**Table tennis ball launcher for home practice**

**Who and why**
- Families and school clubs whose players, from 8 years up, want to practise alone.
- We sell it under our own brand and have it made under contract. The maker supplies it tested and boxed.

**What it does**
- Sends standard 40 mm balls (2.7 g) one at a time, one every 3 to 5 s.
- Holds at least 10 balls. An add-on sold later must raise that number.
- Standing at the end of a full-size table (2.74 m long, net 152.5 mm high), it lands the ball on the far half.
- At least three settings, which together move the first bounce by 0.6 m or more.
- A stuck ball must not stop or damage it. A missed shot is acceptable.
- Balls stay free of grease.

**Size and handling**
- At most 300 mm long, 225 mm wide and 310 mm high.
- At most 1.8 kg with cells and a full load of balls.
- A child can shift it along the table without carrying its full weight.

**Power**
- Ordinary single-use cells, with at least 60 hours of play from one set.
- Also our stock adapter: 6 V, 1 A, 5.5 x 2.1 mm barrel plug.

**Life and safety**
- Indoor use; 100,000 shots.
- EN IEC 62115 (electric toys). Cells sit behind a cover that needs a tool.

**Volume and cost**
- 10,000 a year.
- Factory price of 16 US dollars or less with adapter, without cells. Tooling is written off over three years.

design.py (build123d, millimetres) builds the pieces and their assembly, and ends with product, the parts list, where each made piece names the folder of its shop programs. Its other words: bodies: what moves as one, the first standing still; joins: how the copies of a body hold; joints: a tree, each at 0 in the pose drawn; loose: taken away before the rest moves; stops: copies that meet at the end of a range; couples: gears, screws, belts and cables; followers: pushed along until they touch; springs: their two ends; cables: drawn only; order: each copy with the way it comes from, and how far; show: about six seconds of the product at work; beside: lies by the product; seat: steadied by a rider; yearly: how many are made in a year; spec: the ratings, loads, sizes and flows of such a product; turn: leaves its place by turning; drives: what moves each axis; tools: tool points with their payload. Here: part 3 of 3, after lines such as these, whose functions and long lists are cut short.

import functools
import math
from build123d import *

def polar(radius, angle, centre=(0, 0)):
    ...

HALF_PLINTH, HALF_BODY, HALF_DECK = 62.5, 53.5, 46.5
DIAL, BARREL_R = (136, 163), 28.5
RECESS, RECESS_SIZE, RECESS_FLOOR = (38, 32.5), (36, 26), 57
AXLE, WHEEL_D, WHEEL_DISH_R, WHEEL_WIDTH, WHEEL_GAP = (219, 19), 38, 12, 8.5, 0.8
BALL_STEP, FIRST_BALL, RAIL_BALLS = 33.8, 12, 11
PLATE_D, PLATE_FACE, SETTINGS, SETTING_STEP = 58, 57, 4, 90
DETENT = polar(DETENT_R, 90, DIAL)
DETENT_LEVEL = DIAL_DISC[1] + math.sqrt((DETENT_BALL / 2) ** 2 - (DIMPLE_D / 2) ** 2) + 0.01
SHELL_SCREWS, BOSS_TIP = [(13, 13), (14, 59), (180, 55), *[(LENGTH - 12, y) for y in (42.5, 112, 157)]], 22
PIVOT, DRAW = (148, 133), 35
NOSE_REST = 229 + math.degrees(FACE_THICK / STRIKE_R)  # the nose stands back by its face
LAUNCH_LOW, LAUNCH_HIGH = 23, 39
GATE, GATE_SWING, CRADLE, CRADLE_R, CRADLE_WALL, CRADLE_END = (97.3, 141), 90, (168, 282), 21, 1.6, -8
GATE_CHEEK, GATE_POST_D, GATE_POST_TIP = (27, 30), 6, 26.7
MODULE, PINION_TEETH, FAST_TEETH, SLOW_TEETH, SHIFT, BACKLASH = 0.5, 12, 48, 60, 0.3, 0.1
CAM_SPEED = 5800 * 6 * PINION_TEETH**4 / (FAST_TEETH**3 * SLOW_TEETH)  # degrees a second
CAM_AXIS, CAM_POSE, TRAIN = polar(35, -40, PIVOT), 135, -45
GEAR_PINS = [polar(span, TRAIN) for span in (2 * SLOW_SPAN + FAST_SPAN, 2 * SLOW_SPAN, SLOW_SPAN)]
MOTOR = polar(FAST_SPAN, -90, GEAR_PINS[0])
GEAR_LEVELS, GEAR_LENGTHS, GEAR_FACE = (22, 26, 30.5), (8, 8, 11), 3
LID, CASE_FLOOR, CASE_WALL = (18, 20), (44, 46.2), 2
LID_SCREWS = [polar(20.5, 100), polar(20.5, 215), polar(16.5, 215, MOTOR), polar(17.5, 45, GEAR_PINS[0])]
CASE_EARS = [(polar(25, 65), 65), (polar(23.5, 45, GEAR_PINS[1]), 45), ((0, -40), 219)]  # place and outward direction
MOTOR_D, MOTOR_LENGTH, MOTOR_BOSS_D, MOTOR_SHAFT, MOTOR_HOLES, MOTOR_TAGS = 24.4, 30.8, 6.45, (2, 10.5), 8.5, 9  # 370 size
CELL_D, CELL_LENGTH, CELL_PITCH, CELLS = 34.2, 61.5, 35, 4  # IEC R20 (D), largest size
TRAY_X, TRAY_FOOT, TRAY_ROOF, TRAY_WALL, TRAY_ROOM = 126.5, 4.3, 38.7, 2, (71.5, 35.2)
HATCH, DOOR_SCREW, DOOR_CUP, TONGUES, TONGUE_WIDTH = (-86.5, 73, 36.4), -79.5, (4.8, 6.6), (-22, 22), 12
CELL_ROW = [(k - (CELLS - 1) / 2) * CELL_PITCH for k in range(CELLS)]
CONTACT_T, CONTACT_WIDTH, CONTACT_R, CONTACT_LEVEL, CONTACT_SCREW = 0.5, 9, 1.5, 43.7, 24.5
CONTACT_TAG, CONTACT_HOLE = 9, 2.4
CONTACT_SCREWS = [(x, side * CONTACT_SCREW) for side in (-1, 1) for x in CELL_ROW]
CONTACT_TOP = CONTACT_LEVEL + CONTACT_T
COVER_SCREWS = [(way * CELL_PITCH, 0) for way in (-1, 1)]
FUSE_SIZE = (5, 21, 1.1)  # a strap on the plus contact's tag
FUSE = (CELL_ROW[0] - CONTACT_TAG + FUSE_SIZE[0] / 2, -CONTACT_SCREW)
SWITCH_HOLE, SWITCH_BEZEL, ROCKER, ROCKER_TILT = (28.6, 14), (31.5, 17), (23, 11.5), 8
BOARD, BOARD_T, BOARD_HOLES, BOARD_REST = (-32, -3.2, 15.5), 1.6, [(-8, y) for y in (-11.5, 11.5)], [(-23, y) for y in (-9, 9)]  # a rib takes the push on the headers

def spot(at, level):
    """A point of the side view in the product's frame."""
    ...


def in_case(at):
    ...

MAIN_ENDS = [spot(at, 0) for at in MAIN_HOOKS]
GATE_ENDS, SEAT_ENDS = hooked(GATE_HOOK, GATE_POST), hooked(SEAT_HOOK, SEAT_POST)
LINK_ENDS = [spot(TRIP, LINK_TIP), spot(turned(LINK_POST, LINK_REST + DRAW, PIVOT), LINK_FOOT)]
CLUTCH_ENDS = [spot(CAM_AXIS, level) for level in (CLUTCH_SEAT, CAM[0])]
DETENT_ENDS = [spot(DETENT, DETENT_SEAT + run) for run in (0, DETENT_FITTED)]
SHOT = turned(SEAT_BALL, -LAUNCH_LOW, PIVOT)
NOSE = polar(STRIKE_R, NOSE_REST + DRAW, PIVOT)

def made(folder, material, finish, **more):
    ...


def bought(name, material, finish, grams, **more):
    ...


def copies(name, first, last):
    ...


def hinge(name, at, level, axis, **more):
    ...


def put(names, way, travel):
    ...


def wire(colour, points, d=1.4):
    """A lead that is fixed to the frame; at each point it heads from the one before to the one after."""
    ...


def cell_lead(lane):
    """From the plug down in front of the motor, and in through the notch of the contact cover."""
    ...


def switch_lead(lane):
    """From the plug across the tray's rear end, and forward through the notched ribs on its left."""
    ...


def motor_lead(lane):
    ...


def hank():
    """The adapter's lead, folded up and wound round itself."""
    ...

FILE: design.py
CW, CCW, RIGHT, LEFT, UP, DOWN = [0, 1, 0], [0, -1, 0], [0, 1, 0], [0, -1, 0], [0, 0, 1], [0, 0, -1]
BLACK, WHITE, ACETAL, TAPPING = "black plastic", "white plastic", "acetal (POM)", {"bought": "TAPPING 2.9x9.5"}
MOTOR_NAME, SWITCH_NAME = "brushed DC motor 370, 6 V 6000 rpm 1 A, knurled shaft", "snap-in rocker switch, on-off, 6 A 250 V"
BUSH_NAME = "sintered bronze flanged bush ISO 2795 4 x 8 x 6"
MOTOR_AT = in_case(MOTOR)
CELL_PLUS = [TRAY_X + FUSE[0], FUSE[1] + FUSE_SIZE[1] - 1.5, CONTACT_TOP + 0.9]
CELL_MINUS = [TRAY_X + CELL_ROW[-1] - CONTACT_TAG + 1.5, -CONTACT_SCREW, CONTACT_TOP + 0.7]
SHOT_WAY, ACROSS_SHAFT = spot(polar(1, 180 - LAUNCH_LOW), 0), spot(polar(-1, CAM_POSE), 0)
LEADS = ("Cell", "Switch", "Motor")
RAIL_LOAD = copies("Ball", 3, 2 + RAIL_BALLS)

product = {
    "name": "Table tennis ball launcher",
    "yearly": 10000,
    "pieces": {
        "Left shell": made("left_shell", "ABS", BLACK),
        "Right shell": made("right_shell", "ABS", BLACK),
        "Rail": made("rail", "ABS", BLACK),
        "Dial plate": made("dial_plate", "ABS", BLACK),
        "Knob": made("knob", "ABS", "#ee2c1e plastic"),
        "Dial cam": made("dial_cam", ACETAL, WHITE),
        "Detent spring": made("detent_spring", "spring steel", "steel"),
        "Seat": made("seat", ACETAL, WHITE),
        "Striker": made("striker", "PA6", WHITE),
        "Striker face": made("striker_face", "rubber NR", "black rubber"),
        "Gate": made("gate", ACETAL, BLACK),
        "Gate link": made("gate_link", "spring steel", "steel"),
        "Bumper": made("bumper", "rubber NR", "black rubber"),
        "Gate buffer": made("gate_buffer", "rubber NR", "black rubber"),
        "Pivot pin": made("pivot_pin", "steel C45", "zinc steel"),
        "Bumper pin": made("bumper_pin", "steel C45", "zinc steel"),
        "Anchor pin": made("anchor_pin", "cold-heading steel C10C", "zinc steel"),
        "Main spring": made("main_spring", "spring steel", "steel"),
        "Return spring": made("return_spring", "spring steel", "steel"),
        "Gear case": made("gear_case", "ABS", "grey plastic"),
        "Gear lid": made("gear_lid", "ABS", "grey plastic"),
        "Fast gear": made("fast_gear", ACETAL, WHITE),
        "Slow gear": made("slow_gear", "PA6", WHITE),
        "Output gear": made("output_gear", ACETAL, WHITE),
        "Output shaft": made("output_shaft", "cold-heading steel C10C", "steel"),
        "Cam": made("cam", ACETAL, WHITE),
        "Clutch plate": made("clutch_plate", "PA6", WHITE),
        "Clutch spring": made("clutch_spring", "spring steel", "steel"),
        "Pinion": made("pinion", "brass C360", "brass"),
        "Battery tray": made("battery_tray", "ABS", BLACK),
        "Battery door": made("battery_door", "ABS", BLACK),
        "Contact cover": made("contact_cover", "ABS", BLACK),
        "Power board": made("power_board", "FR4", "green plastic"),
        "Bridge contact": made("bridge_contact", "phosphor bronze", "nickel", flexible=True),
        "End contact": made("end_contact", "phosphor bronze", "nickel", flexible=True),
        "Axle": made("axle", "cold-heading steel C10C", "zinc steel"),
        "Wheel": made("wheel", "PP", BLACK),
        "Detent ball": {"bought": "BALL 5"},
        "Striker weight": bought("grooved pin ISO 8740 10 x 14", "steel", "zinc steel", 8.6),
        "Gate washer": bought("large washer ISO 7093 M3", "steel", "zinc steel", 0.3),
        "Gear pin": {"bought": "ISO2338 2x26"},
        "Clip": {"bought": "DIN6799 3.2"},
        "Cross pin": {"bought": "ISO2338 1.5x12"},
        "Clutch washer": {"bought": "ISO7089 M4"},
        "Lid bush": bought(BUSH_NAME, "sintered bronze", "bronze", 2.4),
        "Case bush": bought(BUSH_NAME, "sintered bronze", "bronze", 2.4),
        "Motor": bought(MOTOR_NAME, "steel", "zinc steel", 48, threads=[{"male": False, "d": 3, "pitch": 0.5, "from": [x, 0, 0], "to": [x, 0, -4]} for x in (-MOTOR_HOLES, MOTOR_HOLES)]),
        "Motor shaft": bought(MOTOR_NAME, "steel", "steel", 1),
        "Motor screw": {"bought": "ISO7045 M3x5"},  # with a thread-locking patch
        "Capacitor": bought("ceramic capacitor 100 nF 50 V", "ceramic", "#c8862c plastic", 0.2),
        "Socket": bought("DC socket DC-005 5.5 x 2.1 with break contact, 2 A", "PA6", BLACK, 1.5),
        "Cell header": bought("header JST B3B-PH-K, 3 ways, 2 A", "PA6", WHITE, 0.2),
        "Cell plug": bought("crimp plug JST PHR-3, 2 A", "PA6", WHITE, 0.2),
        "Switch header": bought("header JST B4B-PH-K, 4 ways, 2 A", "PA6", WHITE, 0.2),
        "Switch plug": bought("crimp plug JST PHR-4, 2 A", "PA6", WHITE, 0.2),
        "Motor header": bought("header JST B2B-PH-K, 2 ways, 2 A", "PA6", WHITE, 0.1),
        "Motor plug": bought("crimp plug JST PHR-2, 2 A", "PA6", WHITE, 0.1),
        "Fuse": bought("resettable PTC strap fuse 0.7 A 15 V", "nickel", "nickel", 0.4),
        "Board fuse": bought("resettable PTC fuse, size 1812, 0.75 A 13.2 V", "FR4", "green plastic", 0.05),
        "Switch": bought(SWITCH_NAME, "PA6", BLACK, 6),
        "Rocker": bought(SWITCH_NAME, "PC", "#a82828 plastic", 1.5),
        "Door insert": {"bought": "INSERT M3x4"},
        "Door screw": {"bought": "ISO7045 M3x6"},
        "Contact screw": {"bought": "TAPPING 2.2x5"},
        "Cover screw": {"bought": "TAPPING 2.2x6.5"},
        "Cell": bought("alkaline D cell LR20 1.5 V", "steel", "nickel", 140),
        "Foot": {"bought": "FOOT 10x2"},
        "Shell screw": TAPPING,
        "Lid screw": TAPPING,
        "Drive screw": TAPPING,
        "Dial screw": TAPPING,
        "Gate screw": TAPPING,
        "Board screw": TAPPING,
        "Ball": bought("table tennis ball 40 mm", "ABS", "#ffb257 plastic", 2.7, prop=True),
        "Adapter": bought("wall adapter 6 V 1 A with lead and barrel plug", "ABS", BLACK, 64),
        "Plug": bought("moulded barrel plug 5.5 x 2.1 of the adapter's lead", "PVC", BLACK, 6),
    },
    "bodies": {
        "frame": ["Left shell-1"],
        "cam": ["Cam-1", "Output shaft-1", "Output gear-1", "Clutch plate-1", "Clutch spring-1", "Clutch washer-1", "Cross pin-1", "Cross pin-2", "Clip-1", "Clip-2"],
        "third gear": ["Slow gear-1"],
        "second gear": ["Fast gear-2"],
        "first gear": ["Fast gear-1"],
        "rotor": ["Motor shaft-1", "Pinion-1"],
        "striker": ["Striker-1", "Striker weight-1", "Striker face-1", "Gate link-1"],
        "gate": ["Gate-1"],
        "dial": ["Knob-1", "Dial cam-1", "Dial screw-3"],
        "detent": ["Detent ball-1"],
        "seat": ["Seat-1"],
        "shot": ["Ball-1"],
        "left wheel": ["Axle-1", "Wheel-1", "Clip-3"],
        "right wheel": ["Axle-2", "Wheel-2", "Clip-4"],
        "rocker": ["Rocker-1"],
    },

    "joins": [
        ["Rail-1", "Left shell-1", "rests"],
        ["Rail-1", "Right shell-1", "rests"],
        ["Striker weight-1", "Striker-1", "press"],  # the pin's three ridges bite into the nylon; it is drawn smooth
        ["Striker face-1", "Striker-1", "glue"],
        ["Bumper-1", "Bumper pin-1", "press"],
        ["Gate buffer-1", "Left shell-1", "press"],
        ["Pinion-1", "Motor shaft-1", "press"],
        ["Lid bush-1", "Gear lid-1", "press"],
        ["Case bush-1", "Gear case-1", "press"],
        ["Door insert-1", "Battery tray-1", "press"],  # knurled, and pressed in hot
        ["Wheel-1", "Axle-1", "press"],
        ["Wheel-2", "Axle-2", "press"],
        ["Clip-3", "Axle-1", "snap"],
        ["Clip-4", "Axle-2", "snap"],
        ["Clip-1", "Output shaft-1", "snap"],
        ["Clip-2", "Output shaft-1", "snap"],
        ["Switch-1", "Left shell-1", "snap"],
        ["Capacitor-1", "Motor-1", "solder"],
        ["Fuse-1", "End contact-1", "solder"],
        ["Socket-1", "Power board-1", "solder"],
        ["Board fuse-1", "Power board-1", "solder"],
        *[[f"{lead} header-1", "Power board-1", "solder"] for lead in LEADS],
        *[[f"{lead} plug-1", f"{lead} header-1", "press"] for lead in LEADS],
        ["Foot-1", "Left shell-1", "glue"],
        ["Foot-2", "Right shell-1", "glue"],
        *[[name, "Rail-1", "rests"] for name in RAIL_LOAD],
    ],
    "joints": [
        hinge("cam", CAM_AXIS, LID[0], CW),
        hinge("third gear", in_case(GEAR_PINS[2]), GEAR_LEVELS[2], CW),
        hinge("second gear", in_case(GEAR_PINS[1]), GEAR_LEVELS[1], CW),
        hinge("first gear", in_case(GEAR_PINS[0]), GEAR_LEVELS[0], CW),
        hinge("rotor", MOTOR_AT, LID[0], CW),
        hinge("striker", PIVOT, 0, CCW, range=[-DRAW, 0]),
        hinge("gate", GATE, GATE_CHEEK[1], CW, range=[-GATE_SWING, 0]),
        hinge("dial", DIAL, HALF_BODY, CW, range=[0, (SETTINGS - 1) * SETTING_STEP], holds_by=["Detent ball-1", "Dial cam-1"]),
        {"name": "detent", "type": "slide", "on": "frame", "moves": "detent", "at": spot(DETENT, DETENT_LEVEL), "axis": LEFT, "range": [0, 0.45]},
        hinge("seat", PIVOT, 0, CW, range=[0, LAUNCH_HIGH - LAUNCH_LOW]),
        {"name": "shot", "type": "slide", "on": "seat", "moves": "shot", "at": spot(SHOT, 0), "axis": SHOT_WAY, "range": [0, 260], "loose": True},
        hinge("left wheel", AXLE, HALF_BODY, CW),
        hinge("right wheel", AXLE, -HALF_BODY, CW),
        hinge("rocker", RECESS, RECESS_FLOOR, UP, range=[0, 2 * ROCKER_TILT], holds_by=["Rocker-1", "Switch-1"]),
    ],
    "stops": [
        {"joint": "striker", "at": -DRAW, "between": ["Striker-1", "Bumper-1"]},
        {"joint": "gate", "at": -GATE_SWING, "between": ["Gate-1", "Gate buffer-1"]},
        {"joint": "dial", "at": 0, "between": ["Dial cam-1", "Left shell-1"]},
        {"joint": "dial", "at": (SETTINGS - 1) * SETTING_STEP, "between": ["Dial cam-1", "Left shell-1"]},
    ],
    "couples": [
        {"follows": "third gear", "drive": "cam", "ratio": -FAST_TEETH / PINION_TEETH, "between": ["Slow gear-1", "Output gear-1"]},
        {"follows": "second gear", "drive": "third gear", "ratio": -SLOW_TEETH / PINION_TEETH, "between": ["Fast gear-2", "Slow gear-1"]},
        {"follows": "first gear", "drive": "second gear", "ratio": -FAST_TEETH / PINION_TEETH, "between": ["Fast gear-1", "Fast gear-2"]},
        {"follows": "rotor", "drive": "first gear", "ratio": -FAST_TEETH / PINION_TEETH, "between": ["Pinion-1", "Fast gear-1"]},
    ],
    "followers": [
        {"joint": "striker", "between": ["Striker-1", "Cam-1"], "toward": -1},
        {"joint": "gate", "between": ["Gate-1", "Gate link-1"], "toward": -1},
        {"joint": "seat", "between": ["Seat-1", "Dial cam-1"], "toward": -1},
        {"joint": "detent", "between": ["Detent ball-1", "Dial cam-1"], "toward": -1},
    ],
    "springs": [
        {"copy": "Main spring-1", "from": ["striker", MAIN_ENDS[0]], "to": ["frame", MAIN_ENDS[1]]},
        {"copy": "Return spring-1", "from": ["gate", GATE_ENDS[0]], "to": ["frame", GATE_ENDS[1]]},
        {"copy": "Return spring-2", "from": ["seat", SEAT_ENDS[0]], "to": ["frame", SEAT_ENDS[1]]},
        {"copy": "Gate link-1", "from": ["striker", LINK_ENDS[0]], "to": ["striker", LINK_ENDS[1]]},
        {"copy": "Clutch spring-1", "from": ["cam", CLUTCH_ENDS[0]], "to": ["cam", CLUTCH_ENDS[1]]},
        {"copy": "Detent spring-1", "from": ["detent", DETENT_ENDS[0]], "to": ["frame", DETENT_ENDS[1]]},
    ],
    # Cocking takes 0.12 N m. Through 320:1 at 65 % the motor gives 0.17 at 0.8 mN m and would stall above 1.0. The gears bear 0.5, and the slip clutch sets the peak.
    "drives": [{"joint": "cam", "by": ["Motor-1", "Motor shaft-1"], "rated": 0.17, "peak": 0.3, "speed": CAM_SPEED}],
    "tools": [{"on": "Striker-1", "at": spot(NOSE, 0), "payload_kg": 0.0027}],
    # One supply: 6 V, 0.16 A running, 0.24 A with the clutch slipping and 0.85 A at the start, from four D cells in series or from the adapter.
    # Each source has its own fuse: the cells' on their plus contact, the adapter's on the board. Reversed, either trips it through the board's diode, which is not yet drawn or listed.
    # Plus: fuse, board, rocker switch, board, motor. Minus: motor, socket sleeve, and the plug or the socket's break contact and the cells.
    # The rocker switch is the motor's only driver and its stop; there is no brake, encoder or sensor.
    # Cells, switch and motor each come with a pair of 24 AWG leads and a keyed plug.
    "cables": [
        wire("black", [*cell_lead(0), (172.5, 4, 42.2), (171.5, -2, 43.2), (171.5, -10, 44.6), (171.5, -17, 44.9), CELL_MINUS]),
        wire("red", [*cell_lead(1), (160, 8, 41.7), (120, 8, 41.7), (88, 8, 41.7), (76, 8, 42.8), (69.5, 6, 44.3), (67.5, 1, 45), CELL_PLUS]),
        wire("red", switch_lead(0)),
        wire("yellow", switch_lead(1)),
        wire("red", motor_lead(0)),
        wire("black", motor_lead(1)),
        wire("black", hank(), 2.4),
    ],
    "order": [
        put("Left shell-1", UP, 10),
        {"group": "switch", "steps": [put(["Switch-1", "Rocker-1"], UP, 10)]},
        put("@switch", LEFT, 40),  # its lead is laid in the notched ribs, which are still open
        put("Gate buffer-1", RIGHT, 70),
        {"group": "left stub", "steps": [put("Axle-1", UP, 10), put("Wheel-1", LEFT, 20)]},
        put("@left stub", LEFT, 40),
        put("Clip-3", UP, 12),
        put("Dial plate-1", LEFT, 30),
        put(["Dial screw-1", "Dial screw-2"], RIGHT, 70),
        put("Knob-1", LEFT, 40),
        put("Detent spring-1", RIGHT, 70),
        put("Detent ball-1", RIGHT, 70),
        put("Dial cam-1", RIGHT, 70),
        put("Dial screw-3", RIGHT, 70),
        {"group": "tray", "steps": [
            put("Battery tray-1", UP, 10),
            put("Door insert-1", DOWN, 20),
            put(copies("Bridge contact", 1, 3) + copies("End contact", 1, 2), UP, 40),
            put(copies("Contact screw", 1, len(CONTACT_SCREWS)), UP, 20),
            put("Fuse-1", UP, 20),
            put("Contact cover-1", UP, 20),
            put(copies("Cover screw", 1, len(COVER_SCREWS)), UP, 20)]},
        put("@tray", RIGHT, 90),
        {"group": "motor", "steps": [put(["Motor-1", "Motor shaft-1"], UP, 10), put("Capacitor-1", RIGHT, 20)]},
        {"group": "lid", "steps": [put("Gear lid-1", UP, 10), put("Lid bush-1", LEFT, 20), put("@motor", RIGHT, 30), put(copies("Motor screw", 1, 2), LEFT, 20), put("Pinion-1", LEFT, 20)]},
        {"group": "shaft", "steps": [put("Output shaft-1", UP, 10), put("Cross pin-2", ACROSS_SHAFT, 12)]},
        {"group": "drive", "steps": [
            put("Gear case-1", UP, 10),
            put("Case bush-1", RIGHT, 40),
            put(copies("Gear pin", 1, 3), RIGHT, 40),
            put("Output gear-1", RIGHT, 40),
            put("@shaft", RIGHT, 50),
            put("Clip-2", ACROSS_SHAFT, 12),
            put("Slow gear-1", RIGHT, 50),
            put("Fast gear-2", RIGHT, 40),
            put("Fast gear-1", RIGHT, 40),
            put("@lid", RIGHT, 40),
            put(copies("Lid screw", 1, len(LID_SCREWS)), RIGHT, 50),
            put("Cross pin-1", ACROSS_SHAFT, 12),
            put("Clutch plate-1", RIGHT, 40)]},
        put("@drive", RIGHT, 110),
        put(copies("Drive screw", 1, len(CASE_EARS)), RIGHT, 80),
        put("Cam-1", RIGHT, 70),
        put("Clutch spring-1", RIGHT, 70),
        put("Clutch washer-1", RIGHT, 70),
        put("Clip-1", ACROSS_SHAFT, 12),
        {"group": "board", "steps": [put("Power board-1", UP, 10), put(["Socket-1", "Board fuse-1", *[f"{lead} header-1" for lead in LEADS]], RIGHT, 20)]},
        put("@board", RIGHT, 60),
        put(copies("Board screw", 1, len(BOARD_HOLES)), RIGHT, 60),
        put([f"{lead} plug-1" for lead in LEADS], RIGHT, 30),
        put(["Pivot pin-1", "Anchor pin-1"], RIGHT, 110),
        # Each return spring is hooked under its lever's barb on the bench; its free hook then drops over a peg that faces the open side.
        {"group": "gate", "steps": [put("Gate-1", UP, 10), put("Return spring-1", LEFT, 20)]},
        put("@gate", RIGHT, 110),
        put("Gate washer-1", RIGHT, 90),
        put("Gate screw-1", RIGHT, 90),
        {"group": "striker", "steps": [put("Striker-1", UP, 10), put("Striker face-1", spot(polar(1, NOSE_REST + DRAW - 90), 0), 20), put("Striker weight-1", LEFT, 30), put("Gate link-1", LEFT, 20)]},
        {"group": "yoke", "steps": [put("Seat-1", UP, 10), put("Return spring-2", LEFT, 20), put("@striker", spot(polar(1, 90 - LAUNCH_LOW), 0), 120)]},
        put("@yoke", RIGHT, 110),
        {"group": "bumper", "steps": [put("Bumper pin-1", UP, 10), put("Bumper-1", RIGHT, 70)]},
        put("@bumper", RIGHT, 110),
        put("Main spring-1", RIGHT, 70),
        {"group": "right stub", "steps": [put("Axle-2", UP, 10), put("Wheel-2", RIGHT, 20)]},
        {"group": "right side", "steps": [put("Right shell-1", UP, 10), put("@right stub", RIGHT, 40), put("Clip-4", UP, 12)]},
        put("@right side", RIGHT, 110),
        put(copies("Shell screw", 1, len(SHELL_SCREWS) + 1), RIGHT, 110),
        put(["Foot-1", "Foot-2"], DOWN, 10),
        put(copies("Cell", 1, CELLS), DOWN, 50),
        {**put("Battery door-1", [-1, 0, -0.2], 30), "turn": {"at": [TRAY_X + HATCH[1], 0, TRAY_FOOT], "axis": CCW, "angle": 12}},
        put("Door screw-1", DOWN, 20),
        {"put": ["Ball-2"], "path": [[-2, 0, 14], [0, 60, 0]]},
        put("Rail-1", UP, 40),
        put("Ball-1", SHOT_WAY, 140),
        {"put": RAIL_LOAD[:1], "path": [[6, 8, 8], [0, 0, 70]]},
        put(RAIL_LOAD[1:], UP, 70),
        put(["Adapter-1", "Plug-1"], UP, 40),
    ],
    "show": [
        {"move": {"dial": 270}, "seconds": 1.2},
        {"move": {"dial": 180}, "seconds": 0.4},
        {"move": {"rocker": 2 * ROCKER_TILT}, "seconds": 0.3},
        {"move": {"cam": 59}, "seconds": 59 / CAM_SPEED, "steady": True},
        {"move": {"cam": 80, "shot": 260}, "seconds": 21 / CAM_SPEED, "steady": True},
        {"move": {"cam": 360}, "seconds": 280 / CAM_SPEED, "steady": True},
    ],
    "beside": ["Adapter-1", "Plug-1"],
    "spec": {"grams": 1000 + CELLS * 140 + 35 + 70, "volts": 6, "watts": 0.96, "size": [None, None, 280]},
}
